Subject: Rotary axis for our tool grinders

Hello,

We build tool grinders and sell them through dealers, about 200 machines a year. For the work head we need a complete water-cooled direct-drive rotary axis with its leads. It lies horizontal and turns up to 30 kg of fixture and work. Weight and grinding forces together reach 3,000 N across the axis at the tool face. We need 140 N m continuously, 300 N m at the peak and speeds up to 300 rpm, with the continuous torque available over the whole range.

The unit enters our plate from behind, through a 255 H7 bore with twelve M6 threads on a 270 mm circle. There is room for a flange of 330 mm and for 480 mm of length over everything but the leads. It may weigh 70 kg. The tool face follows ISO 9409-1-80-6-M8, with at least 40 mm of bare nose behind it for our swarf shield.

The rear end drives our own angle encoder. Its hollow shaft is 45 mm long with a 20 H7 bore, is held by an M20x1 nut, and stops 122 mm behind the mounting face. Air or a few wires must pass through the middle, so please leave 8 mm or more.

Our drive has a 600 V bus and gives 8 A continuously and 24 A for 2 s. It needs the rotor's position and the winding's temperature. Power goes to an M23 plug and signals to a 12-pin M12 plug, on leads of at least 0.5 m. Cooling water comes at 6 l/min and up to 5 bar in 8 mm tube; the unit may use 2 bar of that.

Grinding fluid and grit reach both ends. Dealers' fitters exchange units on site with hand tools, and must reach the built-in feedback without opening the water circuit.

Regards,
Work head development

# The design

## What the grinder asks of the axis

The plate's 255 mm bore fixes the diameter, so everything from water to work must nest inside it. Stations below run from the flange's rear face, positive toward the nose. The plate meets the flange at 12 and the tool face is at 261.

- Power at the nose: 140 N m × 31.4 rad/s = 4.4 kW.
- Moment on the mounting face: 3,000 N × 249 mm = 747 N m. On twelve M6 that adds at most 4 × 747 / (12 × 0.27) = 0.92 kN a screw.
- Torque reverses, so the path from magnets to nose must have no backlash.

## Nesting a motor round its own bearings

From outside inward: drum 254, water jacket 230, stator stack 210 with a 170 bore, rotor 168.8 over its magnets, rotor bore 140. That last bore is wide enough for a fixed tube with a bearing inside it.

| Choice | Taken | Alternative | Why it loses |
|---|---|---|---|
| Motor shape | 170 bore, 70 long | 140 bore | Torque goes with D²L, so it needs 70 × (170/140)² = 103 mm. Its rotor bore shrinks to about 110, too small for a 120 mm bearing |
| Rear bearing | in a tube inside the rotor | in the rear cover | A longer span, but opening the cover would free the shaft and upset the air gap |
| Jacket | six rings, crossed alternately below and above | one helix | The full flow in every turn doubles speed and length: about eight times the friction loss |
| Hub on spindle | press fit, key as backup | key alone | Strong enough, but it needs clearance and rattles on reversal |

The continuous shear in the air gap is 140 / (2π × 0.085² × 0.07) = 44 kPa, which is water-cooled territory. Twenty-four coils sit on every second tooth and face 44 magnets. At 17.5 N m per ampere, 8 A gives 140 N m. Each phase has eight coils of 0.65 ohm, so the heat is 3 × 8² × 5.2 = 1.0 kW cold and about 1.4 kW hot.

The back-EMF at 300 rpm is 17.5 × 31.4 / 3 = 183 V a phase, or 449 V peak between lines. Resistance and inductance use up the rest of the 600 V, so the drive must weaken the field from about 260 rpm.

The magnets are bonded in notches. At peak torque the bond carries 300 / 0.0805 / (44 × 70 × 9) = 0.13 MPa, and at full speed each magnet pulls outward with 1.7 N. Structural adhesive holds several MPa even when warm, so no band is needed, and the gap stays at 0.6 mm.

## Holding the nose

Two 7018 angular-contact bearings stand back to back, centred at 160. A floating 61917 sits at 70. Taken as two simple supports, the nose load puts 3,000 × 101/90 = 3.4 kN on the rear bearing and 6.4 kN on the pair. The static ratings are about 30 kN and over 50 kN each. With a dynamic rating of about 32 kN the rear one, the harder worked, lasts (32 / 3.4)³ = 830 million turns, or 46,000 h at 300 rpm.

The spindle is 90 mm outside and 48 inside at the pair. It sees 303 N m, or 4.6 MPa where 42CrMo4 bears 300 MPa or more in reversed bending, and bends about 3 µm at the tool face. Stiffness and the tool pattern size it, not strength.

The nose's rim is 100 h8 up to a 0.5 mm edge, and its dowel hole is reamed to 8 H7. A taper to lead the seal on would cost the rim its first 5 mm, where a tool may centre, and a hole that is only drilled would let the tool's dowel shift.

One M75x1.5 locknut clamps the whole column: labyrinth ring, encoder ring, hub, rear bearing, sleeve and front pair. The seats of the hub, the rear bearing and the front pair start 1.5 mm inside their rings, so no ring lands on a step when the bearings are narrow. The retainer's flange stands 1 mm off the head, so its screws always load the outer rings.

The hub has 0.035 mm of interference on an 82 mm seat. That gives about 14 MPa and holds roughly 620 N m at a friction of 0.12. At the loose end of the tolerances about 300 N m is left, which is why the key stays. Some 25 kN of the locknut's 40 kN also reaches the hub's front face and adds 25 × 0.12 × 45 = 135 N m, so the key has no play to take up.

## Water in, water out, fluid kept away

The stator frame's channels are 8 mm wide and 4 mm deep. Both ports enter the drum's rear face, at the top. Drilled passages lead to the first and last channels, and driven balls close the cross holes. At 6 l/min, 1.4 kW warms the water by 3.3 K.

An O-ring closes each end of the jacket. A leak past the front one leaves by a weep hole in the front wall. A leak past the rear one stays outside the frame's skirt and drains through the cover.

At the nose, a lip seal runs on a hardened track behind a 0.5 mm gap and a drained gutter. At the rear, two 0.5 mm gaps with a gutter between them do the work without contact. All drains lie at the bottom, so the unit must be mounted with its ports up.

## Leads and feedback

The power lead has four 1.5 mm² cores: three go to a winding board and one earths the stator frame. Three thermistors trip the drive at 130 °C, and a Pt1000 reads the winding. A magnetic ring on the spindle gives the rotor's position, and its reader is fixed to the stator frame. Nothing inside is wired to the cover, which slides back along both leads when the gland nuts are slack.

The slot liners are aramid paper, good for over 200 °C. PET is good for about 130 °C, which is also the trip point, and a 2 s peak can add 40 K, or 80 K in one phase held still at 1.41 × 24 A. So the grinder's own drive must be set to cut the peak to 1 s at standstill. The winding then ends near 130 + 40 = 170 °C. The class H wire and resin are good for 180 °C, but the thermistors sit on the outside of the end turns and the wire within may be hotter, so this margin isn't proved.

## Making 200 a year

Round steel parts at this volume suit the lathe. A cast drum would need patterns and cores, and would risk porosity at the jacket. Only the sheets (28,000 a year) and slot liners (9,600) earn dies.

| Pieces | Material | Process and what it asks |
|---|---|---|
| Housing | C45 | turned from hollow bar; water ways drilled straight |
| Cover, bearing head, retainer | C45 | turned, milled; the head's two seats bored from one side |
| Hub, sleeve, labyrinth ring | C45 | turned; hub bore and sleeve ends ground |
| Spindle | 42CrMo4 | turned from tube, seal track hardened, seats ground with reliefs, dowel hole reamed |
| Locknut, stub cap | 42CrMo4 | turned, milled |
| Stator frame, rotor ring | S355 | turned, then notched on the mill |
| Laminations | M400-50A | stamped, bonded |
| Slot liners | aramid paper | die-cut, folded |
| Winding board | FR4 | etched, drilled |
| Reader mount | aluminium 6061-T6 | milled |
| Labels | PET | laser-cut |

Bearings, coils, magnets, seals, encoder parts, fittings, glands, plugs and screws are bought.

## Building it and opening it

1. Stack the sheets, shrink the frame over them, fit liners and coils, solder the board and pot the winding.
2. Screw the stator into the housing, add the fittings and test the jacket.
3. Fit the bearing head, then the spindle with pair and sleeve from the front, then the retainer. A tapered fitting sleeve, 100.6 mm at its widest, leads the seal over the nose's edge and passes the retainer's 101 bore.
4. From the rear, add the rear bearing, rotor with hub, encoder ring, labyrinth ring and locknut.
5. Fit the reader and check its 0.5 mm gap with a feeler, then add the cover and stub cap.

The cover is notched round the water fittings. A fitter takes off the angle encoder, slackens the glands, undoes the cover's twelve screws and draws it back; the water stays connected. Three jacking screws in the hub draw the rotor off, and four M8 threads in the flange push the unit out of its plate.

## Check against the brief

| Target | Result | Verdict |
|---|---|---|
| 140 N m over the whole range | 140 when turning, up to 260 rpm, if the winding stays below its 130 °C trip; about 135 at 300. Held still, one phase can take 1.41 × 8 A, so only 140 / 1.41 = 99 | missed at both ends, to be tested between |
| 300 N m peak | about 300 estimated at up to 24 A, at the lower speeds only, and for 1 s at standstill | to be tested |
| 300 rpm | with field weakening | to be tested |
| 30 kg, 3,000 N at the tool face | 3.4 and 6.4 kN on bearings rated 30 and over 50 kN, 4.6 of 300 MPa in the spindle | met |
| Flange 330, length 480 | 298, 426 without a clamp | flange met, length to be checked with the clamp |
| 70 kg | 41 fixed + 21 turning = about 62 without a clamp; I budgeted 55 | over my budget, to be checked with the clamp |
| Plate and encoder fits | 254.97 pilot; 19.98 seat, stop at 122 | met |
| ISO 9409-1-80-6-M8 tool face | screw pattern, 50 H7 bore, 100 h8 rim and 8 H7 dowel hole | met |
| 40 mm bare nose | 48 | met |
| 8 mm passage | 10 | met |
| 2 bar water drop | about 1.5 estimated | to be tested |
| 5 bar supply | fittings rated for 10 bar; jacket rings and driven balls not yet proved | to be tested |
| Leads 0.5 m | about 0.6 and 0.7 | met |
| Position, temperature, plugs | absolute ring, Pt1000 and thermistors; M23 and 12-pin M12 | met |
| Fluid and grit | seal, gaps, drains | to be tested |
| Feedback reached with water connected | cover's notches clear the fittings by 1.7 mm, its O-ring by 0.4 mm | met |
| Exchange with hand tools | hexagon keys free it, but 62 kg needs a sling and hoist | missed for the lift |

The misses call for this:

- Torque: would 99 N m held still and 135 at 300 rpm be enough for the grinder? If not, the stack must grow to 70 × 1.41 = 99 mm, with fewer turns of thicker wire, which adds about 9 kg, so other parts must get lighter to stay within 70 kg. The drive must then hold 1.41 × 8 = 11.3 A in one phase at standstill, and 140 N m at 300 rpm needs a test.
- Lift: the flange needs threads for a lifting arm that balances the unit on a hoist before the pilot leaves the bore. Both have to be worked out for 70 kg.

Weak spots, both still open:

- The wire carries 8 / 0.44 = 18 A/mm², so the winding depends on its water. At 24 A it heats by nearly 20 K/s, faster than a thermistor follows, and the drive's limit of 2 s, or 1 s at standstill, must protect it. A heat run must show the winding below 130 °C at a steady 8 A, and its hottest spot below 180 °C after a peak. Otherwise it needs the longer stack or, if only the peak is too hot, thermistors that trip sooner.
- There is no brake, so an out-of-balance load can swing onto a fitter's hand when the power fails. The unit must carry its own spring-applied clamp, sized for the largest imbalance and holding with the cover off, and still keep to 480 mm and 70 kg, with the longer stack too if that is needed.

The model below has no clamp, no lifting arm or threads for it, and no longer stack yet. Clamp, lifting arm and heat run hold up its release. So do the drive's 1 s limit at standstill, which the grinder's builder has yet to set, and the torque question, since a longer stack would alter most parts.

design.py (build123d, millimetres) builds the pieces and their assembly, and ends with product, the parts list, where each made piece names the folder of its shop programs. Its other words: bodies: what moves as one, the first standing still; joins: how the copies of a body hold; joints: a tree, each at 0 in the pose drawn; cables: drawn only; order: each copy with the way it comes from, and how far; show: about six seconds of the product at work; stands: false if it is held, hung or bolted down; mounted: what a wall, door or bench holds; part_of: the larger machine; in_place: wound, tied or threaded where it sits; yearly: how many are made in a year; spec: the ratings, loads, sizes and flows of such a product; turn: leaves its place by turning; drives: what moves each axis; tools: tool points with their payload; tolerances: datums, sizes and fits that matter, by piece. Part 1 of 2:

FILE: design.py
"""Water-cooled direct-drive rotary axis with a 210 x 70 torque motor.

Round pieces are built about z, which points to the nose. Stations are measured along it from the
flange's rear face. Angles run about z from x, which points up, midway between the coolant ports.
"""
import math

from build123d import *


# ---------------------------------------------------------------- standard sizes
PITCH = {3: 0.5, 4: 0.7, 5: 0.8, 6: 1, 8: 1.25}
TAP_DRILL = {3: 2.5, 4: 3.3, 5: 4.2, 6: 5, 8: 6.8}
CLEARANCE = {3: 3.4, 4: 4.5, 5: 5.5, 6: 6.6, 8: 9}
COUNTERBORE = {5: 10, 6: 11, 8: 15}
HEAD = {3: (5.5, 2.5), 4: (7, 3), 5: (8.5, 4), 6: (10, 5), 8: (13, 6)}  # ISO 4762: head, socket
RUN_OUT = 3  # pitches of core hole under a blind thread
POINT = 140  # drill point angle
FIT, SPIGOT_FIT = 0.03, 0.1  # come off the spigots that centre the unit, the rotor, its bearings and the stub, and off the others
EDGE = 0.5  # usual chamfer
DOWEL_D, DOWEL_L, DOWEL_SEAT, DOWEL_SLIP = 6, 16, 10, 6.1
GRIND_RELIEF_W, GRIND_RELIEF_DEPTH = 2, 0.4  # at each ground shoulder
GROOVE_W = {2: 2.8, 3: 4}  # for O-rings of these cords
BOTTOM = 180  # where the drains lie


def evenly(count, first=0):
    return [first + 360 * k / count for k in range(count)]


def polar(r, angle, z=0):
    return (r * math.cos(math.radians(angle)), r * math.sin(math.radians(angle)), z)


# ---------------------------------------------------------------- housing
FLANGE_D, FLANGE_T = 298, 12
PILOT_D, PILOT_END = 255, 33  # centres the unit in the machine's H7 bore
DRUM_D, DRUM_END = 254, 147
JACKET_D = 230  # stator seat, H8
JACKET_LEAD_IN = (0.8, 2.5)  # deeper than the O-rings stand out
WALL_T = 15  # front wall
WALL_AT = DRUM_END - WALL_T
HEAD_PILOT_D = 160
MOUNT_PCD, MOUNT_ANGLES, MOUNT_SCREW, MOUNT_SINK = 270, evenly(12), 6, 8.5
JACK_ANGLES, JACK_SCREW = evenly(4, 45), 8  # threads that push the unit out of its bore
PORT_R, PORT_ANGLE = 122, 15
PORT_D, PORT_PITCH, PORT_CORE, PORT_DEPTH, PORT_FLOOR = 9.73, 0.907, 8.8, 8, 10  # ISO 228 G1/8
PASSAGE_D, CROSS_D = 5.5, 4.3  # each passage ends at its cross hole
PASSAGE_END_R = 120  # the passage leans inward from its port and ends under the plug's seat, which stays whole
PASSAGE_STEP_D = 6.1  # its first half: room for the long drill's shank
PLUG_D, PLUG_FLAT, PLUG_SUNK = 5, 0.5, 0.1  # a ball, driven onto the step of its seat until its top is flat
PLUG_SEAT_D, PLUG_SEAT = PLUG_D - 0.05, 3.25
INLET_AT, OUTLET_AT = 47, 107
PORTS = [(-PORT_ANGLE, INLET_AT), (PORT_ANGLE, OUTLET_AT)]
WEEP_D, WEEP_R = 3, 113.3  # through the front wall: lets out what passes the front jacket ring
RECESS_DEPTH, RECESS_W, RECESS_RAMP = 0.7, 5, 2.5  # keeps the cross holes' edges off the O-ring as it passes
RECESSES = [[(JACKET_D / 2, z - RECESS_W / 2 - RECESS_RAMP), (JACKET_D / 2 + RECESS_DEPTH, z - RECESS_W / 2),
             (JACKET_D / 2 + RECESS_DEPTH, z + RECESS_W / 2), (JACKET_D / 2, z + RECESS_W / 2 + RECESS_RAMP)] for _, z in PORTS]

# ---------------------------------------------------------------- rear cover
COVER_D, COVER_T, COVER_BORE = 254, 10, 110
COVER_SPIGOT_D, COVER_SPIGOT_BORE, COVER_SPIGOT_L = 225.8, 219, 10  # seals in the stator frame's skirt; with its ring it passes the fittings at any turn of their hexagons
COVER_RING = dict(bore=223, cord=2, root=223, z=6)
COVER_PCD, COVER_ANGLES, COVER_SCREW, COVER_SCREW_L, COVER_TAP = 240, evenly(12), 5, 20, 11
COVER_DOWEL_ANGLES, COVER_JACK_ANGLES, COVER_JACK_SCREW = (-4, -56), evenly(2, 75), 6
NOTCH_W, NOTCH_DEPTH = 19.5, 10.5
MAZE_D, MAZE_AT, MAZE_GAP, MAZE_END_GAP, MAZE_COLLAR_D = 104, -1, 0.5, 1, 128  # labyrinth: a dam behind the bore, and two narrow gaps in a collar
GUTTER_D, GUTTER_AT, GUTTER_W = 121, 4.5, 3  # between the gaps; catches what the labyrinth ring throws off
GUTTER_DRAIN, CAVITY_DRAIN, WEEP_DRAIN = (4, 59, BOTTOM), (4, 107, BOTTOM), (3, 115, BOTTOM - 5)  # diameter, radius, angle; the last for the rear jacket ring
DRAIN_DEPTHS = (COVER_T + GUTTER_AT, COVER_T + 0.5, COVER_T + 0.5)
WASHER = {4: (7, 4.1, 1.2), 5: (8.8, 5.1, 1.6)}  # DIN 7980: outside, bore, thickness
GLAND_PITCH, GLAND_THREAD_L, GLAND_SQUEEZE = 1.5, 7, 0.5
POWER_GLAND = dict(thread=20, flats=22, height=21, cable=10.5, r=99, angle=-11.3, turn=22)
SIGNAL_GLAND = dict(thread=12, flats=14, height=17, cable=6, r=92, angle=-24.5, turn=38)  # either hexagon turns clear of the other
LABEL_T, LABEL_ANGLE, LABEL_CORNER = 0.2, 58, 1
RATING_LABEL = dict(size=(41, 68), at=(77.5, 8, 0))
TEST_LABEL = dict(size=(19, 27), at=(99, -15, -LABEL_T))  # stuck over a corner of the rating label

# ---------------------------------------------------------------- stator
FRAME_L, FRAME_PLAY = 110, 0.14  # the stack swells the frame by 0.04, and the nickel on frame and seat takes 0.05
FRAME_D, FRAME_AT = JACKET_D - FRAME_PLAY, WALL_AT - FRAME_L
FRAME_PCD, FRAME_ANGLES, FRAME_SCREW, FRAME_TAP = 220, evenly(12, 15), 5, 9
STATOR_SCREW_L, STATOR_SCREW_GRIP, FRAME_DOWEL_ANGLE = 16, 9, 150
SKIRT_BORE, SKIRT_L, SKIRT_LEAD_IN = 226, FRAME_AT - 0.5, (0.6, 1.5)  # reaches back to the cover, so that jacket and notches lie outside the motor's room
LEDGE_PCD, LEDGE_SCREW, LEDGE_TAP = 217, 4, 8  # the frame's face inside the skirt carries the earth lug and the reader
CHANNELS, CHANNEL_W, CHANNEL_D, RIB_NOTCH_W = 6, 8, 222, 12
CHANNEL_STEP = (OUTLET_AT - INLET_AT) / (CHANNELS - 1)
CHANNEL_MIDDLES = [INLET_AT - FRAME_AT + k * CHANNEL_STEP for k in range(CHANNELS)]
RIB_NOTCHES = [(z + CHANNEL_STEP / 2, 0 if k % 2 else 180) for k, z in enumerate(CHANNEL_MIDDLES[:-1])]
JACKET_RING, JACKET_RING_INSET = dict(bore=225, cord=3, root=225.3), 16
JACKET_RING_MIDDLES = [JACKET_RING_INSET, FRAME_L - JACKET_RING_INSET]
LEAK_GROOVE = (228, FRAME_L - 8, 3)  # beyond the front ring
LEAK_SLOT_D, LEAK_SLOT_W, LEAK_SLOT_AT = 224, 6, FRAME_L - 7  # from there to the weep hole
STACK_D, STACK_BORE, STACK_L, STACK_INSET, STACK_SHRINK, STACK_STOP_D = 210, 170, 70, 25, 0.09, 207
STACK_AT = FRAME_AT + STACK_INSET
SHEET_T = 0.5
SHEETS = round(STACK_L / SHEET_T)
STACK_RELIEF = (STACK_D + 1, STACK_INSET + STACK_L - 0.5, 1)  # lets the first sheets lie on the stop
STACKING_HOLE_D, STACKING_HOLE_R = 2.5, 98.5  # in a bare tooth: the jig's pin clocks the sheets, and the stack to the frame's dowel hole
COILS, TOOTH_W, SLOT_W, SLOT_FLOOR, SLOT_CORNER = 24, 6, 5.2, 101, 0.5  # 48 open slots, a coil on every second tooth
SLOT_OFFSET = (TOOTH_W + SLOT_W) / 2
GAP_ANGLE, GAP_W = -30, 10  # the winding starts and ends here, and its board is open for the sensors' leads
COIL_ANGLES = evenly(COILS, GAP_ANGLE + 180 / COILS)  # in pairs, of the phases U, W, V in turn
FORWARD_ANGLES, REVERSE_ANGLES = [[a for k, a in enumerate(COIL_ANGLES) if k // 2 % 2 == hand] for hand in (0, 1)]  # every second pair is wound the other way
LINER_T, LINER_MOUTH, LINER_LAP, LINER_OVERHANG = 0.2, STACK_BORE / 2, 2.5, 3  # it laps past the copper at the slot's mouth, and overhangs both ends of the stack
LINER_L = STACK_L + 2 * LINER_OVERHANG
COIL_FACE, COIL_PLAY, COIL_WINDOW_L = LINER_MOUTH + LINER_LAP, 0.05, LINER_L + 1
COIL_SIDE = SLOT_W - 2 * LINER_T - 2 * COIL_PLAY
COIL_WINDOW_W, COIL_L = 2 * SLOT_OFFSET - COIL_SIDE, COIL_WINDOW_L + 2 * COIL_SIDE
COIL_AT = STACK_AT + (STACK_L - COIL_L) / 2  # outer face of the rear end turns
PIN_R, PIN_OFFSET, PIN_D, PIN_HOLE = 95.5, 2.6, 1, 1.3
BOARD_D, BOARD_BORE, BOARD_T, BOARD_AT = 208, 174, 1.6, 28
PIN_END = BOARD_AT - 1
PHASE_PADS, PHASE_HOLE = {"U": -17, "V": -13, "W": 0}, 2
PT1000_ANGLE, PTC_ANGLES = COIL_ANGLES[0], COIL_ANGLES[:-6:-2]  # each is bonded flat on an end turn: a PTC bead in V, W and U
BEAD_W, BEAD_L, BEAD_R = 3, 6.5, 89.5  # over its sleeve
SENSOR_LEAD_D, SENSOR_LEAD_BEND, SENSOR_LEAD_RUN = 2, 6, 10.4  # two cores in a sleeve; they run from the first beads to the board's gap
POTTING_INSET = 1
CORE_D, ENCODER_LEAD_D, WIRE_PLAY = 2.8, 3.5, 0.2
EARTH_ANGLE, EARTH_TURN, EARTH_SCREW_L = 15, -115, 8
LUG_D, LUG_HOLE, LUG_T, LUG_NECK, LUG_BARREL_D, LUG_BARREL_L = 8, 4.3, 0.8, 6, 4.6, 7

# ---------------------------------------------------------------- rotor
ROTOR_D, ROTOR_BORE, ROTOR_INSET = 161, 140, 0.5
MAGNET_STOP_D, MAGNET_STOP_L = 163, 2  # shoulder at the front end
RIB_D, RIB_L, RIB_CORNER = 165, 4.5, 1  # collar at the rear end, with a notch for each magnet
ROTOR_AT, ROTOR_L = STACK_AT - ROTOR_INSET, ROTOR_INSET + STACK_L + MAGNET_STOP_L
ROTOR_PCD, ROTOR_ANGLES, ROTOR_SCREW, ROTOR_SCREW_L, ROTOR_TAP = 150, evenly(12), 5, 20, 10
POLES, MAGNET_W, MAGNET_EDGE, AIR_GAP, BOND = 44, 10.4, 0.7, 0.6, 0.1
MAGNET_NOTCH_W = MAGNET_W + 0.1

# ---------------------------------------------------------------- bearings and their head
FRONT_BEARING = dict(bore=90, d=140, w=24, ball=15, balls=20, angular=True)  # 7018
REAR_BEARING = dict(bore=85, d=120, w=18, ball=10, balls=24, angular=False)  # 61917
FRONT_JOURNAL, REAR_JOURNAL = FRONT_BEARING["bore"] + 0.01, REAR_BEARING["bore"] + 0.01  # k5
FRONT_SEAT, REAR_SEAT = FRONT_BEARING["d"] + 0.01, REAR_BEARING["d"] + 0.02  # H6, and G6 for the floating ring
HEAD_D, HEAD_END = 198, 190
HEAD_RING = dict(bore=155, cord=3, root=155.3, z=141)
HEAD_LEAD_IN = (0.7, 1.5)  # deeper than the retainer's ring stands out
HEAD_PCD, HEAD_ANGLES, HEAD_SCREW, HEAD_SCREW_L, HEAD_SCREW_GRIP = 178, evenly(8, 22.5), 8, 45, 33
TUBE_D, TUBE_BORE, TUBE_AT, REAR_SEAT_END = 136, 124, 54, 83  # reaches into the rotor
TUBE_ROOT_D, TUBE_ROOT_AT = 148, 126
RETAINER_RIM, RETAINER_SPIGOT_L = 3, 7
RETAINER_GAP = 1  # the flange stands off the head, so that its screws clamp the outer rings of any pair, which may be 0.76 narrow
RETAINER_AT = HEAD_END + RETAINER_GAP
RETAINER_RING = dict(bore=137, cord=2, root=137, z=-4.4)
RETAINER_FACE_D, RETAINER_T, RETAINER_BOSS_D, RETAINER_L, RETAINER_BORE = 172, 12, 134, 22, 101
RETAINER_PCD, RETAINER_ANGLES, RETAINER_SCREW, RETAINER_SCREW_L, RETAINER_GRIP, RETAINER_TAP = 154, evenly(8), 6, 16, 5.5, 13
MARK_ANGLE, MARK_DEPTH = -7.5, 0.5  # small flat on the retainer's rim and the head's edge
MARK_L = 2  # its length on the head
SEAL_D, SEAL_W, SEAL_STOP = 120, 12, 15  # its sprung lip faces the cutting fluid
SEAL_GUTTER_D, SEAL_GUTTER_W, SEAL_DRAIN_D = 114, 4, 3  # between the seal and the narrow bore before it
SEAL_DRAIN_AT = SEAL_STOP + SEAL_GUTTER_W / 2
SHOULDER_AT = RETAINER_AT - RETAINER_SPIGOT_L
FRONT_BEARING_AT = SHOULDER_AT - 2 * FRONT_BEARING["w"]
SEAL_AT = RETAINER_AT + SEAL_STOP - SEAL_W  # its back

# ---------------------------------------------------------------- spindle and what it carries
SPINDLE_TURN = -34
NOSE_D, NOSE_END = 100, 261  # ISO 9409-1-80-6-M8; the rim has no taper for the seal, which goes on over a fitting sleeve
NOSE_PCD, NOSE_ANGLES, NOSE_SCREW, NOSE_TAP, NOSE_PIN_D, NOSE_PIN_DEPTH = 80, evenly(6, 30), 8, 14, 8, 10
SPIGOT_BORE, SPIGOT_DEPTH, SPINDLE_BORE = 50, 8, 48
TAIL_D, TAIL_AT = 73, -96
NUT_THREAD, NUT_PITCH, THREAD_AT, RELIEF_D, RELIEF_W = 75, 1.5, -22, 72.6, 3
SCALE_SEAT_D, SCALE_SEAT_AT, SCALE_GRIP = 80, 3, 0.02  # the encoder ring is centred by a press fit
HUB_SEAT_D, HUB_GRIP = 82, 0.035  # the hub's press fit carries twice the peak torque without backlash
CLAMP_GAP = 1.5  # each seat starts this far inside its ring, so that the nut clamps the column with the narrowest bearings too
NUT_D, NUT_W, NUT_AT, NUT_TURN = 102, 18, -17, 36
NUT_SLOTS, NUT_SLOT_W, NUT_SLOT_DEPTH = 4, 8, 3.5
LOCK_SCREW, LOCK_SCREW_L, LOCK_ANGLES, LOCK_INSET = 6, 12, evenly(3, -48), 7
LOCK_TIP_D, LOCK_TIP_OUT = 2.9, 1.4  # brass, to spare the spindle's thread
MAZE_RING_D, MAZE_RING_BORE, MAZE_RING_AT = MAZE_D - 2 * MAZE_GAP, SCALE_SEAT_D + 0.1, NUT_AT + NUT_W
MAZE_RING_T = COVER_SPIGOT_L + MAZE_END_GAP - MAZE_RING_AT
THROWER = (MAZE_RING_D - 4, GUTTER_AT + 0.5 - MAZE_RING_AT, 2)  # a groove whose edge throws water into the gutter
SCALE_D, SCALE_W, SCALE_GAP = 127.3, 10, 0.5  # encoder ring
SCALE_AT = MAZE_RING_AT + MAZE_RING_T
SCALE_PIN_D, SCALE_PIN_L, SCALE_PIN_SEAT, SCALE_PIN_SLIP, SCALE_PIN_PCD, SCALE_PIN_ANGLE = 4, 14, 6, 4.1, 93, 180  # clocks the ring's zero to the rotor
READER_W, READER_DEPTH, READER_ANGLE = 35, 25, -68
READER_FACE = SCALE_D / 2 + SCALE_GAP
READER_BACK = READER_FACE + READER_DEPTH
READER_SCREW, READER_SCREW_L, READER_GRIP = 3, 12, 6.8
READER_SCREWS = [(READER_FACE + 17, side * 14) for side in (-1, 1)]
READER_SOCKET_R, READER_SOCKET, READER_PLUG_L, READER_PLUG_GRIP = READER_FACE + 9, (9, 5, 4), 9, 0.06
MOUNT_T, MOUNT_CORNER, MOUNT_EDGE = 6, 3, 0.6  # reader mount: a shelf behind the reader, a web for its back, and a foot on the stator frame
MOUNT_TIP, MOUNT_WEB_END, MOUNT_AT = READER_FACE + 2, READER_BACK + 10, SCALE_AT - MOUNT_T
FOOT_R = (SKIRT_BORE - SPIGOT_FIT) / 2  # the skirt guides the foot before the reader reaches its ring, and sets their gap
FOOT_ANGLES, FOOT_SCREW_L = (-6, 6), 12
LEDGE_ANGLES = [EARTH_ANGLE, *(READER_ANGLE + a for a in FOOT_ANGLES)]
HUB_AT, HUB_L, HUB_BOSS_D, HUB_DISC_D, HUB_DISC_T, HUB_SPIGOT_L = SCALE_AT + SCALE_W, 40, 104, 159, 12, 4
HUB_FACE = ROTOR_AT - HUB_AT
HUB_JACK_PCD, HUB_JACK_ANGLES, HUB_JACK_SCREW = 128, evenly(3, 15), 6  # jacking screws bear on the head's tube and draw the rotor off
KEY_W, KEY_H, KEY_L, KEY_SHAFT_DEPTH, KEY_HUB_DEPTH = 14, 9, 36, 5.5, 3.8  # DIN 6885 A, a small size: it clocks the hub and backs up the press fit
KEY_SEAT_W = KEY_W - 0.04  # P9
KEY_AT = HUB_AT + (HUB_L + CLAMP_GAP) / 2
REAR_BEARING_AT = HUB_AT + HUB_L
SLEEVE_D, SLEEVE_BORE, SLEEVE_AT = 97, 85.2, REAR_BEARING_AT + REAR_BEARING["w"]
SLEEVE_L = FRONT_BEARING_AT - SLEEVE_AT
CAP_T, CAP_SPIGOT_L = 8, 4
CAP_PCD, CAP_ANGLES, CAP_SCREW, CAP_SCREW_L, CAP_TAP = 65, evenly(6), 4, 16, 10
COLLAR_D, COLLAR_L = 25, 6
STUB_D, STUB_L, STUB_PITCH, STUB_THREAD_L, STUB_RELIEF_D, STUB_RELIEF_W = 20, 55, 1, 11, 18.4, 2  # seat of the machine's 20 mm hollow-shaft angle encoder
STUB_JOURNAL = STUB_D - 0.02  # slides into the encoder's H7 bore, which clears the crest of the 6g thread
STUB_TIP = -CAP_T - COLLAR_L - STUB_L
STUB_RELIEF_AT = STUB_TIP + STUB_THREAD_L + STUB_RELIEF_W / 2
STUB_BORE = 10  # air or wires to the tool

# ---------------------------------------------------------------- fittings and leads
FITTING_TUBE, FITTING_FLATS, FITTING_HEX_L, FITTING_NECK_D, FITTING_L = 8, 14, 15, 13, 18
FITTING_THREAD_L, FITTING_BORE, FITTING_COLLAR_D, FITTING_COLLAR_L, FITTING_TURNS = 6, 6, 13.6, 3, (37, 23)
AXIS_HEIGHT = FLANGE_D / 2
POWER_PLUG_AT, POWER_PLUG_WAY = (185, 214, 127), (74, 0, 21)
POWER_PLUG_D, POWER_PLUG_L, POWER_PLUG_BOOT = 26, 75, 8
POWER_PLUG_RING_D, POWER_PLUG_RING_CORD, POWER_PLUG_RING_AT = 22, 1.5, 60
PLUG_ENTRY = 12  # how far a lead's jacket goes into its plug
POWER_LEAD = [(-90, 21, 256), (-135, 43, 247), (-160, 81, 227), (-145, 133, 195), (-87, 180, 154), (4, 202, 124), (128, 210, 118)]
SIGNAL_PLUG_D, SIGNAL_PLUG_L = 15, 48
SIGNAL_PLUG_AT, SIGNAL_PLUG_WAY = (236, 10, SIGNAL_PLUG_D / 2), (-1, -2, 0)
SIGNAL_LEAD = [(-50, 48, 241), (-66, 78, 233), (-75, 99, 215), (-83, 109, 185), (-86, 136, 153), (-69, 177, 127), (-28, 212, 112), (14, 225, 115), (66, 218, 126), (102, 200, 132), (175, 158, 112), (224, 122, 80), (250, 82, 38), (250, 42, 12)]

# ---------------------------------------------------------------- turned outlines: (diameter, z, chamfer), outside and inside, rear to front
HOUSING = ([(FLANGE_D, 0, EDGE), (FLANGE_D, FLANGE_T, EDGE), (PILOT_D - FIT, FLANGE_T), (PILOT_D - FIT, PILOT_END), (DRUM_D, PILOT_END + EDGE), (DRUM_D, DRUM_END, 1)],
           [(JACKET_D + 2 * JACKET_LEAD_IN[0], 0), (JACKET_D, JACKET_LEAD_IN[1]), (JACKET_D, WALL_AT), (HEAD_PILOT_D, WALL_AT, EDGE), (HEAD_PILOT_D, DRUM_END, 1)])
COVER = ([(COVER_D, -COVER_T, EDGE), (COVER_D, 0, EDGE), (COVER_SPIGOT_D, 0), (COVER_SPIGOT_D, COVER_SPIGOT_L, EDGE)],
         [(COVER_BORE, -COVER_T, EDGE), (COVER_BORE, MAZE_AT), (MAZE_D, MAZE_AT, EDGE), (MAZE_D, COVER_SPIGOT_L, EDGE)])
FRAME = ([(FRAME_D, -SKIRT_L, 0.3), (FRAME_D, FRAME_L, 1)],
         [(SKIRT_BORE + 2 * SKIRT_LEAD_IN[0], -SKIRT_L), (SKIRT_BORE, SKIRT_LEAD_IN[1] - SKIRT_L), (SKIRT_BORE, 0),
          (STACK_D, 0, EDGE), (STACK_D, STACK_INSET + STACK_L), (STACK_STOP_D, STACK_INSET + STACK_L), (STACK_STOP_D, FRAME_L, EDGE)])
FRAME_GROOVES = [*((CHANNEL_D, z, CHANNEL_W) for z in CHANNEL_MIDDLES), *((JACKET_RING["root"], z, GROOVE_W[JACKET_RING["cord"]]) for z in JACKET_RING_MIDDLES), LEAK_GROOVE]
COVER_GROOVE, HEAD_GROOVE, RETAINER_GROOVE = [(ring["root"], ring["z"], GROOVE_W[ring["cord"]]) for ring in (COVER_RING, HEAD_RING, RETAINER_RING)]
ROTOR = ([(RIB_D, 0, 0.3), (RIB_D, RIB_L), (MAGNET_STOP_D, RIB_L), (MAGNET_STOP_D, ROTOR_L, 0.3)], [(ROTOR_BORE, 0, EDGE), (ROTOR_BORE, ROTOR_L, EDGE)])
MAGNET_SEAT = (ROTOR_D, (RIB_L + ROTOR_L - MAGNET_STOP_L) / 2, ROTOR_L - MAGNET_STOP_L - RIB_L)
HUB = ([(HUB_BOSS_D, 0, EDGE), (HUB_BOSS_D, HUB_FACE - HUB_DISC_T), (HUB_DISC_D, HUB_FACE - HUB_DISC_T, EDGE), (HUB_DISC_D, HUB_FACE, EDGE), (ROTOR_BORE - FIT, HUB_FACE),
        (ROTOR_BORE - FIT, HUB_FACE + HUB_SPIGOT_L, EDGE), (HUB_BOSS_D, HUB_FACE + HUB_SPIGOT_L), (HUB_BOSS_D, HUB_L, EDGE)],
       [(HUB_SEAT_D, 0, EDGE), (HUB_SEAT_D, HUB_L, 1)])
BEARING_HEAD = ([(TUBE_D, TUBE_AT, 1), (TUBE_D, TUBE_ROOT_AT), (TUBE_ROOT_D, WALL_AT), (HEAD_PILOT_D - FIT, WALL_AT, 1), (HEAD_PILOT_D - FIT, DRUM_END),
                 (HEAD_D, DRUM_END, EDGE), (HEAD_D, HEAD_END, 0.3)],
                [(REAR_SEAT, TUBE_AT, 1), (REAR_SEAT, REAR_SEAT_END), (TUBE_BORE, REAR_SEAT_END + 4), (TUBE_BORE, FRONT_BEARING_AT, EDGE),
                 (FRONT_SEAT, FRONT_BEARING_AT), (FRONT_SEAT, HEAD_END - HEAD_LEAD_IN[1]), (FRONT_SEAT + 2 * HEAD_LEAD_IN[0], HEAD_END)])
HEAD_RELIEF = (FRONT_BEARING["d"] + 2 * GRIND_RELIEF_DEPTH, FRONT_BEARING_AT + GRIND_RELIEF_W / 2, GRIND_RELIEF_W)
RETAINER_END = -RETAINER_SPIGOT_L
RETAINER = ([(FRONT_BEARING["d"] - SPIGOT_FIT, RETAINER_END, EDGE), (FRONT_BEARING["d"] - SPIGOT_FIT, 0), (HEAD_D, 0, 0.3), (HEAD_D, RETAINER_RIM), (RETAINER_FACE_D, RETAINER_T),
             (RETAINER_BOSS_D, RETAINER_T), (RETAINER_BOSS_D, RETAINER_L, EDGE)],
            [(TUBE_BORE + 2, RETAINER_END, EDGE), (TUBE_BORE + 2, 0), (SEAL_D + 1, 0), (SEAL_D, 1.5), (SEAL_D, SEAL_STOP), (SEAL_GUTTER_D, SEAL_STOP),
             (SEAL_GUTTER_D, SEAL_STOP + SEAL_GUTTER_W), (RETAINER_BORE, SEAL_STOP + SEAL_GUTTER_W), (RETAINER_BORE, RETAINER_L, EDGE)])
HUB_STEP, REAR_STEP, FRONT_STEP = HUB_AT + CLAMP_GAP, REAR_BEARING_AT + CLAMP_GAP, FRONT_BEARING_AT + CLAMP_GAP
SCALE_JOURNAL, HUB_JOURNAL = SCALE_SEAT_D + SCALE_GRIP, HUB_SEAT_D + HUB_GRIP
SPINDLE = ([(TAIL_D, TAIL_AT, EDGE), (TAIL_D, THREAD_AT), (NUT_THREAD, THREAD_AT + 1), (NUT_THREAD, SCALE_SEAT_AT), (SCALE_JOURNAL, SCALE_SEAT_AT, 1), (SCALE_JOURNAL, HUB_STEP),
            (HUB_JOURNAL, HUB_STEP, 0.3), (HUB_JOURNAL, REAR_STEP), (REAR_JOURNAL, REAR_STEP, 0.8), (REAR_JOURNAL, FRONT_STEP), (FRONT_JOURNAL, FRONT_STEP, 1), (FRONT_JOURNAL, SHOULDER_AT),
            (NOSE_D, SHOULDER_AT, EDGE), (NOSE_D, NOSE_END, EDGE)],
           [(SPIGOT_BORE, TAIL_AT, EDGE), (SPIGOT_BORE, TAIL_AT + SPIGOT_DEPTH), (SPINDLE_BORE, TAIL_AT + SPIGOT_DEPTH), (SPINDLE_BORE, NOSE_END - SPIGOT_DEPTH),
            (SPIGOT_BORE, NOSE_END - SPIGOT_DEPTH), (SPIGOT_BORE, NOSE_END, EDGE)])
THREAD_RELIEF = (RELIEF_D, SCALE_SEAT_AT - RELIEF_W / 2, RELIEF_W)
SEAT_RELIEFS = [(d - 2 * GRIND_RELIEF_DEPTH, z - GRIND_RELIEF_W / 2, GRIND_RELIEF_W)
                for d, z in ((SCALE_SEAT_D, HUB_STEP), (HUB_SEAT_D, REAR_STEP), (REAR_BEARING["bore"], FRONT_STEP), (FRONT_BEARING["bore"], SHOULDER_AT))]
NUT = ([(NUT_D, 0, 1), (NUT_D, NUT_W, 1)], [(NUT_THREAD, 0, EDGE), (NUT_THREAD, NUT_W, EDGE)])
SLEEVE = ([(SLEEVE_D, 0, EDGE), (SLEEVE_D, SLEEVE_L, EDGE)], [(SLEEVE_BORE, 0, EDGE), (SLEEVE_BORE, SLEEVE_L, EDGE)])
MAZE_RING = ([(MAZE_RING_D, 0, EDGE), (MAZE_RING_D, MAZE_RING_T, EDGE)], [(MAZE_RING_BORE, 0, EDGE), (MAZE_RING_BORE, MAZE_RING_T, EDGE)])
CAP = ([(STUB_D, STUB_TIP, 0.8), (STUB_D, STUB_RELIEF_AT), (STUB_JOURNAL, STUB_RELIEF_AT), (STUB_JOURNAL, -CAP_T - COLLAR_L), (COLLAR_D, -CAP_T - COLLAR_L, EDGE), (COLLAR_D, -CAP_T),
        (TAIL_D, -CAP_T, EDGE), (TAIL_D, 0, 0.3), (SPIGOT_BORE - FIT, 0), (SPIGOT_BORE - FIT, CAP_SPIGOT_L, EDGE)],
       [(STUB_BORE, STUB_TIP), (STUB_BORE, CAP_SPIGOT_L)])
CAP_GROOVES = [(STUB_RELIEF_D, STUB_RELIEF_AT, STUB_RELIEF_W)]

UP, DOWN = (Align.CENTER, Align.CENTER, Align.MIN), (Align.CENTER, Align.CENTER, Align.MAX)
FROM_REAR, FROM_OUTSIDE = (180, 0, 0), (0, 90, 0)


# ---------------------------------------------------------------- features
def corners(outside, inside):
    """Both sides of a turned outline as (radius, z), with their chamfers laid in."""
    loop = [*outside, *reversed(inside)]
    sides = ([], [])
    for k, (d, z, *edge) in enumerate(loop):
        here = Vector(d / 2, z)
        neighbours = [Vector(p[0] / 2, p[1]) for p in (loop[k - 1], loop[(k + 1) % len(loop)])]
        points = [here + (n - here).normalized() * edge[0] for n in neighbours] if edge else [here]
        sides[k >= len(outside)].extend((round(p.X, 4), round(p.Y, 4)) for p in points)
    return sides[0], sides[1][::-1]


def section(outline, grooves=()):
    """Half section of a turned piece; grooves are (root diameter, middle, width)."""
    outside, inside = corners(*outline)
    with BuildSketch(Plane.XZ) as sketch:
        with BuildLine():
            Polyline(*outside, *reversed(inside), close=True)
        make_face()
        for root, z, width in grooves:
            with Locations((root / 2, z)):
                Rectangle(root, width, align=(Align.MIN, Align.CENTER), mode=Mode.SUBTRACT)
    return sketch.sketch


def drilled(d, depth):
    """A blind hole along -z, with the drill's point under its depth."""
    with BuildPart() as hole:
        with BuildSketch(Plane.XZ):
            Polygon((0, 0), (0, -depth - d / 2 / math.tan(math.radians(POINT / 2))), (d / 2, -depth), (d / 2, 0), align=None)
        revolve(axis=Axis.Z)
    return hole.part


def tapped(size, depth):
    with BuildPart() as hole:
        add(drilled(TAP_DRILL[size], depth + RUN_OUT * PITCH[size]))
        Cylinder(size / 2, depth, align=DOWN)
    return hole.part


def on_circle(pcd, angles, z=0):
    return Locations(*[Location(polar(pcd / 2, a, z), (0, 0, a)) for a in angles])


def hexagon(flats, z, height):
    """A hexagon whose corners are turned off at both ends."""
    r = flats / 2
    with BuildPart() as part:
        with BuildSketch(Plane.XY.offset(z)):
            RegularPolygon(r, 6, major_radius=False)
        extrude(amount=height)
        with BuildSketch(Plane.XZ):
            Polygon((0, z), (0.97 * r, z), (1.2 * r, z + 0.1 * r), (1.2 * r, z + height - 0.1 * r), (0.97 * r, z + height), (0, z + height), align=None)
        revolve(axis=Axis.Z, mode=Mode.INTERSECT)
    return part.part


def slot_places():
    """Each slot's middle line: x runs out along its coil's tooth."""
    return [Rot(0, 0, a) * Pos(0, side * SLOT_OFFSET) for a in COIL_ANGLES for side in (-1, 1)]


def passage(angle, station):
    """The middle of a port's mouth, and the run from there to its cross hole."""
    mouth = Vector(polar(PORT_R, angle))
    return mouth, Vector(polar(PASSAGE_END_R, angle, station)) - mouth


def lead_pair(angle):
    """The two leads of a coil, the one at the smaller angle first."""
    return [tuple((Rot(0, 0, angle) * Pos(PIN_R, side * PIN_OFFSET)).position)[:2] for side in (-1, 1)]


def board_outline():
    with BuildSketch() as outline:
        Circle(BOARD_D / 2)
        Circle(BOARD_BORE / 2, mode=Mode.SUBTRACT)
        with on_circle(2 * PIN_R, [GAP_ANGLE]):
            Rectangle(BOARD_D - BOARD_BORE, GAP_W, mode=Mode.SUBTRACT)
    return outline.sketch


def sensor_way(angle, side):
    """From the resin's face through the board's gap, and round a bend to the end of the bead at that angle."""
    z, y = COIL_AT - BEAD_W / 2, side * SENSOR_LEAD_RUN
    with BuildLine(Plane.YZ.offset(BEAD_R)) as path:
        FilletPolyline((y, FRAME_AT), (y, z), (side * (BEAD_L / 2 - 0.5), z), radius=SENSOR_LEAD_BEND)
    return Rot(0, 0, angle) * path.wire()


COIL_PINS = [lead_pair(a) for a in COIL_ANGLES]
SENSOR_WAYS = [sensor_way(PT1000_ANGLE, -1), sensor_way(PTC_ANGLES[0], 1)]


# ---------------------------------------------------------------- made pieces
def make_housing():
    with BuildPart() as housing:
        revolve(section(HOUSING), axis=Axis.Z)
        with BuildSketch(Plane.XZ):
            for recess in RECESSES:
                Polygon(*recess, align=None)
        revolve(axis=Axis.Z, mode=Mode.SUBTRACT)
        with on_circle(MOUNT_PCD, MOUNT_ANGLES):
            Hole(CLEARANCE[MOUNT_SCREW] / 2, FLANGE_T)
            Cone(MOUNT_SINK / 2, 0, MOUNT_SINK / 2, align=UP, mode=Mode.SUBTRACT)
        with on_circle(MOUNT_PCD, JACK_ANGLES):
            Hole(JACK_SCREW / 2, FLANGE_T)
        with on_circle(COVER_PCD, COVER_ANGLES):
            add(tapped(COVER_SCREW, COVER_TAP), rotation=FROM_REAR, mode=Mode.SUBTRACT)
        with on_circle(COVER_PCD, COVER_DOWEL_ANGLES):
            add(drilled(DOWEL_D, DOWEL_SEAT + 1), rotation=FROM_REAR, mode=Mode.SUBTRACT)
        for angle, station in PORTS:  # port, passage in the wall, cross hole and the plug's seat
            with on_circle(2 * PORT_R, [angle]):
                Cylinder(PORT_D / 2, PORT_DEPTH, align=UP, mode=Mode.SUBTRACT)
                Cylinder(PORT_CORE / 2, PORT_FLOOR, align=UP, mode=Mode.SUBTRACT)
            mouth, run = passage(angle, station)
            with Locations(Plane(mouth, z_dir=-run)):
                add(drilled(PASSAGE_STEP_D, run.length / 2), mode=Mode.SUBTRACT)
                add(drilled(PASSAGE_D, run.length), mode=Mode.SUBTRACT)
            with on_circle(DRUM_D, [angle], station):
                Cylinder(CROSS_D / 2, DRUM_D - JACKET_D + 2, rotation=FROM_OUTSIDE, mode=Mode.SUBTRACT)
                add(drilled(PLUG_SEAT_D, PLUG_SEAT), rotation=FROM_OUTSIDE, mode=Mode.SUBTRACT)
        with on_circle(FRAME_PCD, FRAME_ANGLES, DRUM_END):  # stator screws
            CounterBoreHole(CLEARANCE[FRAME_SCREW] / 2, COUNTERBORE[FRAME_SCREW] / 2, WALL_T - STATOR_SCREW_GRIP, WALL_T)
        with on_circle(FRAME_PCD, [FRAME_DOWEL_ANGLE], DRUM_END):
            Hole(DOWEL_D / 2, WALL_T)
        with on_circle(HEAD_PCD, HEAD_ANGLES, DRUM_END):
            Hole(HEAD_SCREW / 2, WALL_T)
        with on_circle(2 * WEEP_R, [BOTTOM], DRUM_END):
            Hole(WEEP_D / 2, WALL_T)
    return housing.part


def make_rear_cover():
    with BuildPart() as cover:
        revolve(section(COVER, [COVER_GROOVE]), axis=Axis.Z)
        with Locations((0, 0, GUTTER_AT)):
            Cylinder(GUTTER_D / 2, GUTTER_W, mode=Mode.SUBTRACT)
        with BuildSketch():  # recess between spigot and collar
            Circle(COVER_SPIGOT_BORE / 2)
            Circle(MAZE_COLLAR_D / 2, mode=Mode.SUBTRACT)
        extrude(amount=COVER_SPIGOT_L, mode=Mode.SUBTRACT)
        with BuildSketch(Plane.XY.offset(-COVER_T)):  # notches round the fittings
            with on_circle(2 * PORT_R + NOTCH_W, [angle for angle, _ in PORTS]):
                SlotCenterToCenter(NOTCH_W, NOTCH_W)
        extrude(amount=NOTCH_DEPTH, mode=Mode.SUBTRACT)
        with on_circle(COVER_PCD, COVER_ANGLES):
            Hole(CLEARANCE[COVER_SCREW] / 2, COVER_T)
        with on_circle(COVER_PCD, COVER_DOWEL_ANGLES):
            Hole(DOWEL_SLIP / 2, COVER_T)
        with on_circle(COVER_PCD, COVER_JACK_ANGLES):
            Hole(COVER_JACK_SCREW / 2, COVER_T)
        for gland in (POWER_GLAND, SIGNAL_GLAND):
            with on_circle(2 * gland["r"], [gland["angle"]]):
                Hole(gland["thread"] / 2, COVER_T)
        for (d, r, angle), depth in zip((GUTTER_DRAIN, CAVITY_DRAIN, WEEP_DRAIN), DRAIN_DEPTHS):
            with on_circle(2 * r, [angle], -COVER_T):
                add(drilled(d, depth), rotation=FROM_REAR, mode=Mode.SUBTRACT)
    return cover.part


def make_bearing_head():
    with BuildPart() as head:
        revolve(section(BEARING_HEAD, [HEAD_GROOVE]), axis=Axis.Z)
        with Locations((0, 0, HEAD_RELIEF[1])):
            Cylinder(HEAD_RELIEF[0] / 2, HEAD_RELIEF[2], mode=Mode.SUBTRACT)
        length = HEAD_END - DRUM_END
        with on_circle(HEAD_PCD, HEAD_ANGLES, HEAD_END):
            CounterBoreHole(CLEARANCE[HEAD_SCREW] / 2, COUNTERBORE[HEAD_SCREW] / 2, length - HEAD_SCREW_GRIP, length)
        with on_circle(RETAINER_PCD, RETAINER_ANGLES, HEAD_END):
            add(tapped(RETAINER_SCREW, RETAINER_TAP), mode=Mode.SUBTRACT)
        with on_circle(HEAD_D, [MARK_ANGLE], HEAD_END):
            Box(2 * MARK_DEPTH, HEAD_D / 4, 2 * MARK_L, mode=Mode.SUBTRACT)
    return head.part


def make_bearing_retainer():
    with BuildPart() as retainer:
        revolve(section(RETAINER, [RETAINER_GROOVE]), axis=Axis.Z)
        with on_circle(RETAINER_PCD, RETAINER_ANGLES, RETAINER_T):
            CounterBoreHole(CLEARANCE[RETAINER_SCREW] / 2, COUNTERBORE[RETAINER_SCREW] / 2, RETAINER_T - RETAINER_GRIP, RETAINER_T)
        with on_circle(HEAD_D, [MARK_ANGLE]):
            Box(2 * MARK_DEPTH, HEAD_D / 4, 2 * RETAINER_T, mode=Mode.SUBTRACT)
        with on_circle(RETAINER_BOSS_D, [BOTTOM], SEAL_DRAIN_AT):
            Cylinder(SEAL_DRAIN_D / 2, RETAINER_BOSS_D - SEAL_GUTTER_D + 2, rotation=FROM_OUTSIDE, mode=Mode.SUBTRACT)
    return retainer.part


def make_spindle():
    with BuildPart() as spindle:
        revolve(section(SPINDLE, [THREAD_RELIEF, *SEAT_RELIEFS]), axis=Axis.Z)
        with BuildSketch(Plane.YZ.offset(HUB_SEAT_D / 2 - KEY_SHAFT_DEPTH)):
            with Locations((0, KEY_AT)):
                SlotOverall(KEY_L, KEY_SEAT_W, rotation=90)
        extrude(amount=KEY_H, mode=Mode.SUBTRACT)
        with on_circle(CAP_PCD, CAP_ANGLES, TAIL_AT):
            add(tapped(CAP_SCREW, CAP_TAP), rotation=FROM_REAR, mode=Mode.SUBTRACT)
        with on_circle(NOSE_PCD, NOSE_ANGLES, NOSE_END):
            add(tapped(NOSE_SCREW, NOSE_TAP), mode=Mode.SUBTRACT)
        with on_circle(NOSE_PCD, [0], NOSE_END):
            add(drilled(NOSE_PIN_D, NOSE_PIN_DEPTH), mode=Mode.SUBTRACT)
    return spindle.part


def make_stub_cap():
    with BuildPart() as cap:
        revolve(section(CAP, CAP_GROOVES), axis=Axis.Z)
        with on_circle(CAP_PCD, CAP_ANGLES):
            Hole(CLEARANCE[CAP_SCREW] / 2, CAP_T)
    return cap.part


def make_spacer_sleeve():
    with BuildPart() as sleeve:
        revolve(section(SLEEVE), axis=Axis.Z)
    return sleeve.part


def make_labyrinth_ring():
    with BuildPart() as ring:
        revolve(section(MAZE_RING, [THROWER]), axis=Axis.Z)
    return ring.part


def make_locknut():
    with BuildPart() as nut:
        revolve(section(NUT), axis=Axis.Z)
        with on_circle(NUT_D, evenly(NUT_SLOTS)):
            Box(2 * NUT_SLOT_DEPTH, NUT_SLOT_W, NUT_W, align=UP, mode=Mode.SUBTRACT)
        with on_circle(NUT_D, LOCK_ANGLES, LOCK_INSET):
            Cylinder(LOCK_SCREW / 2, NUT_D - NUT_THREAD + 2, rotation=FROM_OUTSIDE, mode=Mode.SUBTRACT)
    return nut.part


def make_rotor_hub():
    with BuildPart() as hub:
        revolve(section(HUB), axis=Axis.Z)
        with on_circle(ROTOR_PCD, ROTOR_ANGLES, HUB_FACE):
            Hole(CLEARANCE[ROTOR_SCREW] / 2, HUB_DISC_T)
        with on_circle(HUB_JACK_PCD, HUB_JACK_ANGLES, HUB_FACE):
            Hole(HUB_JACK_SCREW / 2, HUB_DISC_T)
        Box(HUB_SEAT_D / 2 + KEY_HUB_DEPTH, KEY_W, HUB_L, align=(Align.MIN, Align.CENTER, Align.MIN), mode=Mode.SUBTRACT)
        with on_circle(SCALE_PIN_PCD, [SCALE_PIN_ANGLE]):
            add(drilled(SCALE_PIN_D, SCALE_PIN_SEAT + 1), rotation=FROM_REAR, mode=Mode.SUBTRACT)
    return hub.part


def make_rotor_ring():
    with BuildPart() as ring:
        revolve(section(ROTOR, [MAGNET_SEAT]), axis=Axis.Z)
        with BuildSketch(mode=Mode.PRIVATE) as notch:
            Rectangle(RIB_D / 2 + 1, MAGNET_NOTCH_W, align=(Align.MIN, Align.CENTER))
            Circle(ROTOR_D / 2, mode=Mode.SUBTRACT)
            fillet(notch.vertices().group_by(Axis.X)[0], RIB_CORNER)
        with BuildSketch():
            with PolarLocations(0, POLES):
                add(notch.sketch)
        extrude(amount=RIB_L, mode=Mode.SUBTRACT)
        with on_circle(ROTOR_PCD, ROTOR_ANGLES):
            add(tapped(ROTOR_SCREW, ROTOR_TAP), rotation=FROM_REAR, mode=Mode.SUBTRACT)
    return ring.part


def make_stator_frame():
    with BuildPart() as frame:
        revolve(section(FRAME, FRAME_GROOVES), axis=Axis.Z)
        with Locations((0, 0, STACK_RELIEF[1])):
            Cylinder(STACK_RELIEF[0] / 2, STACK_RELIEF[2], mode=Mode.SUBTRACT)
        for z, angle in RIB_NOTCHES:  # the water crosses each rib on the side opposite to the last
            with on_circle(CHANNEL_D, [angle], z):
                Box(CHANNEL_W, RIB_NOTCH_W, CHANNEL_STEP - CHANNEL_W, align=(Align.MIN, Align.CENTER, Align.CENTER), mode=Mode.SUBTRACT)
        with BuildSketch(Plane.YZ.rotated((0, 0, BOTTOM)).offset(LEAK_SLOT_D / 2)):
            with Locations((0, FRAME_L)):
                SlotCenterToCenter(2 * (FRAME_L - LEAK_SLOT_AT), LEAK_SLOT_W, rotation=90)
        extrude(amount=(JACKET_D - LEAK_SLOT_D) / 2, mode=Mode.SUBTRACT)
        with on_circle(FRAME_PCD, FRAME_ANGLES, FRAME_L):
            add(tapped(FRAME_SCREW, FRAME_TAP), mode=Mode.SUBTRACT)
        with on_circle(LEDGE_PCD, LEDGE_ANGLES):
            add(tapped(LEDGE_SCREW, LEDGE_TAP), rotation=FROM_REAR, mode=Mode.SUBTRACT)
        with on_circle(FRAME_PCD, [FRAME_DOWEL_ANGLE], FRAME_L):
            add(drilled(DOWEL_SLIP, DOWEL_L - DOWEL_SEAT + 2), mode=Mode.SUBTRACT)
    return frame.part


def make_lamination():
    with BuildPart() as sheet:
        with BuildSketch():
            Circle((STACK_D + STACK_SHRINK) / 2)
            Circle(STACK_BORE / 2, mode=Mode.SUBTRACT)
            with Locations(*[place * Pos(SLOT_FLOOR, 0) for place in slot_places()]):
                RectangleRounded(SLOT_FLOOR - STACK_BORE / 2 + 2, SLOT_W, SLOT_CORNER, align=(Align.MAX, Align.CENTER), mode=Mode.SUBTRACT)
            with on_circle(2 * STACKING_HOLE_R, [BOTTOM]):
                Circle(STACKING_HOLE_D / 2, mode=Mode.SUBTRACT)
        extrude(amount=SHEET_T)
    return sheet.part


def make_slot_liner():
    """A channel of paper along z; its back lies on x = 0 and its legs point to -x."""
    leg = SLOT_FLOOR - LINER_MOUTH
    with BuildPart() as liner:
        with BuildSketch():
            RectangleRounded(2 * leg, SLOT_W, SLOT_CORNER, align=(Align.MAX, Align.CENTER))
            with Locations((-leg, 0)):
                RectangleRounded(2 * (leg - LINER_T), SLOT_W - 2 * LINER_T, SLOT_CORNER - LINER_T, mode=Mode.SUBTRACT)
                Rectangle(2 * leg, 2 * SLOT_W, align=(Align.MAX, Align.CENTER), mode=Mode.SUBTRACT)
        extrude(amount=LINER_L / 2, both=True)
    return liner.part


def make_winding_board():
    with BuildPart() as board:
        with BuildSketch():
            add(board_outline())
            with Locations(*[p for pair in COIL_PINS for p in pair]):
                Circle(PIN_HOLE / 2, mode=Mode.SUBTRACT)
            with on_circle(2 * PIN_R, PHASE_PADS.values()):
                Circle(PHASE_HOLE / 2, mode=Mode.SUBTRACT)
        extrude(amount=BOARD_T)
    return board.part


def make_reader_mount():
    """z is the station."""
    with BuildPart() as mount:
        with BuildSketch(Plane.XY.offset(MOUNT_AT)):
            with Locations((MOUNT_TIP, 0)):
                RectangleRounded(FOOT_R, READER_W, MOUNT_CORNER, align=(Align.MIN, Align.CENTER))
            Circle(FOOT_R, mode=Mode.INTERSECT)
        extrude(amount=FRAME_AT - MOUNT_AT)
        with Locations((0, 0, SCALE_AT)):  # room for the reader
            Box(2 * READER_BACK, 2 * READER_W, FRAME_AT, align=UP, mode=Mode.SUBTRACT)
        with Locations((MOUNT_WEB_END, 0, FRAME_AT - MOUNT_T)):  # room for the screws' heads and the cover's spigot
            Box(READER_W, 2 * READER_W, FRAME_AT, align=(Align.MIN, Align.CENTER, Align.MAX), mode=Mode.SUBTRACT)
        chamfer(mount.edges().group_by(Axis.Z)[-1].filter_by(GeomType.CIRCLE), MOUNT_EDGE)
        with Locations(*[(*p, SCALE_AT) for p in READER_SCREWS]):
            Hole(READER_SCREW / 2, MOUNT_T)
        with on_circle(LEDGE_PCD, FOOT_ANGLES, FRAME_AT):
            Hole(CLEARANCE[LEDGE_SCREW] / 2, MOUNT_T)
    return mount.part


def label(size):
    with BuildPart() as film:
        with BuildSketch():
            RectangleRounded(*size, LABEL_CORNER)
        extrude(amount=LABEL_T)
    return film.part


def make_rating_label():
    return label(RATING_LABEL["size"])


def make_test_label():
    return label(TEST_LABEL["size"])

# ---------------------------------------------------------------- bought pieces: motor
def make_coil():
    """z = 0 is the middle of the stack."""
    with BuildPart() as coil:
        with BuildSketch(Plane.YZ.offset(COIL_FACE)):
            RectangleRounded(COIL_WINDOW_W + 2 * COIL_SIDE, COIL_L, COIL_SIDE)
            RectangleRounded(COIL_WINDOW_W, COIL_WINDOW_L, 0.4, mode=Mode.SUBTRACT)
        extrude(amount=SLOT_FLOOR - SLOT_CORNER - COIL_FACE)
        with Locations(*[(*p, -COIL_L / 2) for p in lead_pair(0)]):
            Cylinder(PIN_D / 2, COIL_AT - PIN_END, align=DOWN)
    return coil.part


def make_bead():
    """A thermistor in its sleeve, along y; the side that lies on the coil is z = 0."""
    with BuildPart() as bead:
        Box(BEAD_W, BEAD_L, BEAD_W, align=DOWN)
        fillet(bead.edges().filter_by(Axis.Y).group_by(Axis.Z)[0], BEAD_W / 3)
    return bead.part


def make_potting():
    """Resin round both ends of the winding, joined through the slots' mouths; z is the station."""
    rear, front, middle = FRAME_AT + POTTING_INSET, WALL_AT - POTTING_INSET, STACK_AT + STACK_L / 2
    lead = (SENSOR_LEAD_D + WIRE_PLAY) / 2
    with BuildPart() as resin:
        for d, start, end in ((STACK_D, rear, STACK_AT), (STACK_STOP_D, STACK_AT + STACK_L, front)):
            revolve(section(([(d, start), (d, end)], [(STACK_BORE, start), (STACK_BORE, end)])), axis=Axis.Z)
        with Locations(*[place * Pos(COIL_FACE, 0, middle) for place in slot_places()]):  # the liners' legs
            Box(SLOT_W, SLOT_W, LINER_L, align=(Align.MAX, Align.CENTER, Align.CENTER), mode=Mode.SUBTRACT)
        with BuildSketch(Plane.XY.offset(middle)):  # fills each mouth between them
            with Locations(*[place * Pos(COIL_FACE, 0) for place in slot_places()]):
                Rectangle(SLOT_W, SLOT_W - 2 * LINER_T, align=(Align.MAX, Align.CENTER))
            Circle(STACK_BORE / 2, mode=Mode.SUBTRACT)
        extrude(amount=LINER_L / 2, both=True)
        with on_circle(COIL_FACE + SLOT_FLOOR, COIL_ANGLES, middle):
            Box(SLOT_FLOOR - COIL_FACE, TOOTH_W + 2 * SLOT_W, COIL_L, mode=Mode.SUBTRACT)
        with BuildSketch(Plane.XY.offset(BOARD_AT)):
            add(board_outline())
        extrude(amount=BOARD_T, mode=Mode.SUBTRACT)
        with Locations(*[(*p, PIN_END) for pair in COIL_PINS for p in pair]):
            Cylinder(PIN_HOLE / 2, STACK_AT - PIN_END, align=UP, mode=Mode.SUBTRACT)
        with on_circle(2 * PIN_R, PHASE_PADS.values(), rear):
            Cylinder((CORE_D + WIRE_PLAY) / 2, BOARD_AT - rear, align=UP, mode=Mode.SUBTRACT)
        with on_circle(2 * BEAD_R, (PT1000_ANGLE, *PTC_ANGLES), COIL_AT):
            add(make_bead(), mode=Mode.SUBTRACT)
        for path in SENSOR_WAYS:
            with BuildSketch(Plane(path @ 0, z_dir=path % 0)):
                Circle(lead)
            sweep(path=path, mode=Mode.SUBTRACT)
        with BuildSketch(Plane.XZ.rotated((0, 0, PTC_ANGLES[-1]))):  # the lead from one PTC bead to the next
            with Locations((BEAD_R, COIL_AT - BEAD_W / 2)):
                Circle(lead)
        revolve(axis=Axis.Z, revolution_arc=PTC_ANGLES[0] - PTC_ANGLES[-1], mode=Mode.SUBTRACT)
    return resin.part


def make_magnet():
    with BuildPart() as magnet:
        with BuildSketch() as sketch:
            Circle(STACK_BORE / 2 - AIR_GAP)
            Circle(ROTOR_D / 2 + BOND, mode=Mode.SUBTRACT)
            Rectangle(STACK_BORE, MAGNET_W, align=(Align.MIN, Align.CENTER), mode=Mode.INTERSECT)
            chamfer(sketch.vertices().group_by(Axis.X)[0], MAGNET_EDGE)
        extrude(amount=STACK_L)
    return magnet.part


def make_o_ring(size):
    with BuildPart() as ring:
        Torus((size["bore"] + size["cord"]) / 2, size["cord"] / 2)
    return ring.part


def make_earth_lug():
    with BuildPart() as lug:
        with BuildSketch():
            Circle(LUG_D / 2)
            Rectangle(LUG_NECK + 1, 0.7 * LUG_BARREL_D, align=(Align.MIN, Align.CENTER))
            Circle(LUG_HOLE / 2, mode=Mode.SUBTRACT)
        extrude(amount=LUG_T)
        with BuildSketch(Plane.YZ.offset(LUG_NECK)):
            with Locations((0, LUG_BARREL_D / 2)):
                Circle(LUG_BARREL_D / 2)
                Circle(LUG_BARREL_D / 2 - LUG_T, mode=Mode.SUBTRACT)
        extrude(amount=LUG_BARREL_L)
    return lug.part


# ---------------------------------------------------------------- bought pieces: bearings, seal, key, encoder
def make_bearing_ring(size, outer):
    """An angular bearing's outer ring has its high shoulder at z = 0."""
    pitch, ball, w = (size["bore"] + size["d"]) / 4, size["ball"], size["w"]
    low, high = (pitch + 0.3 * ball, size["d"] / 2) if outer else (size["bore"] / 2, pitch - 0.3 * ball)
    with BuildPart() as ring:
        with BuildSketch(Plane.XZ) as sketch:
            with Locations((low, 0)):
                Rectangle(high - low, w, align=Align.MIN)
            chamfer(sketch.vertices().group_by(Axis.X)[-1 if outer else 0], 1)
            with Locations((pitch, w / 2)):
                Circle(0.502 * ball, mode=Mode.SUBTRACT)
                if outer and size["angular"]:
                    Rectangle(0.94 * ball, w, align=(Align.CENTER, Align.MIN), mode=Mode.SUBTRACT)
        revolve(axis=Axis.Z)
    return ring.part


def make_bearing_balls(size):
    pitch, ball = (size["bore"] + size["d"]) / 4, size["ball"]
    with BuildPart() as balls:
        with BuildSketch(Plane.XZ):  # cage
            with Locations((pitch, size["w"] / 2)):
                Rectangle(0.2 * ball, 1.2 * ball)
        revolve(axis=Axis.Z)
        with on_circle(2 * pitch, evenly(size["balls"], 5), size["w"] / 2):
            Sphere(ball / 2, rotation=(0, 90, 0))
    return balls.part


def make_lip_seal():
    """Its back, with the dust lip, lies on z = 0; the sprung lip points to +z."""
    r, h, w = NOSE_D / 2, (SEAL_D - NOSE_D) / 2, SEAL_W
    case = [(0.93, 0), (1, 0.1), (1, 0.9), (0.93, 1), (0.76, 1), (0.72, 0.95), (0.72, 0.28)]
    lip = [(0.3, 0.28), (0.25, 0.42), (0.3, 0.56), (0.3, 0.76), (0.36, 0.8), (0.36, 0.88), (0.3, 0.95), (0.23, 0.95), (0, 0.72), (0.19, 0.32), (0.16, 0.24), (0.01, 0.07), (0.01, 0.02), (0.2, 0.1), (0.22, 0)]
    with BuildPart() as seal:
        with BuildSketch(Plane.XZ):
            with BuildLine():
                Polyline(*[(r + a * h, b * w) for a, b in case], *[(r + a * w, b * w) for a, b in lip], close=True)
            make_face()
            with Locations((r + 0.34 * w, 0.66 * w)):
                Circle(0.07 * w)  # garter spring
        revolve(axis=Axis.Z)
    return seal.part


def make_key():
    with BuildPart() as key:
        with BuildSketch(Plane.YZ):
            SlotOverall(KEY_L, KEY_W, rotation=90)
        extrude(amount=KEY_H)
        chamfer(key.edges().group_by(Axis.X)[0] + key.edges().group_by(Axis.X)[-1], 0.4)
    return key.part
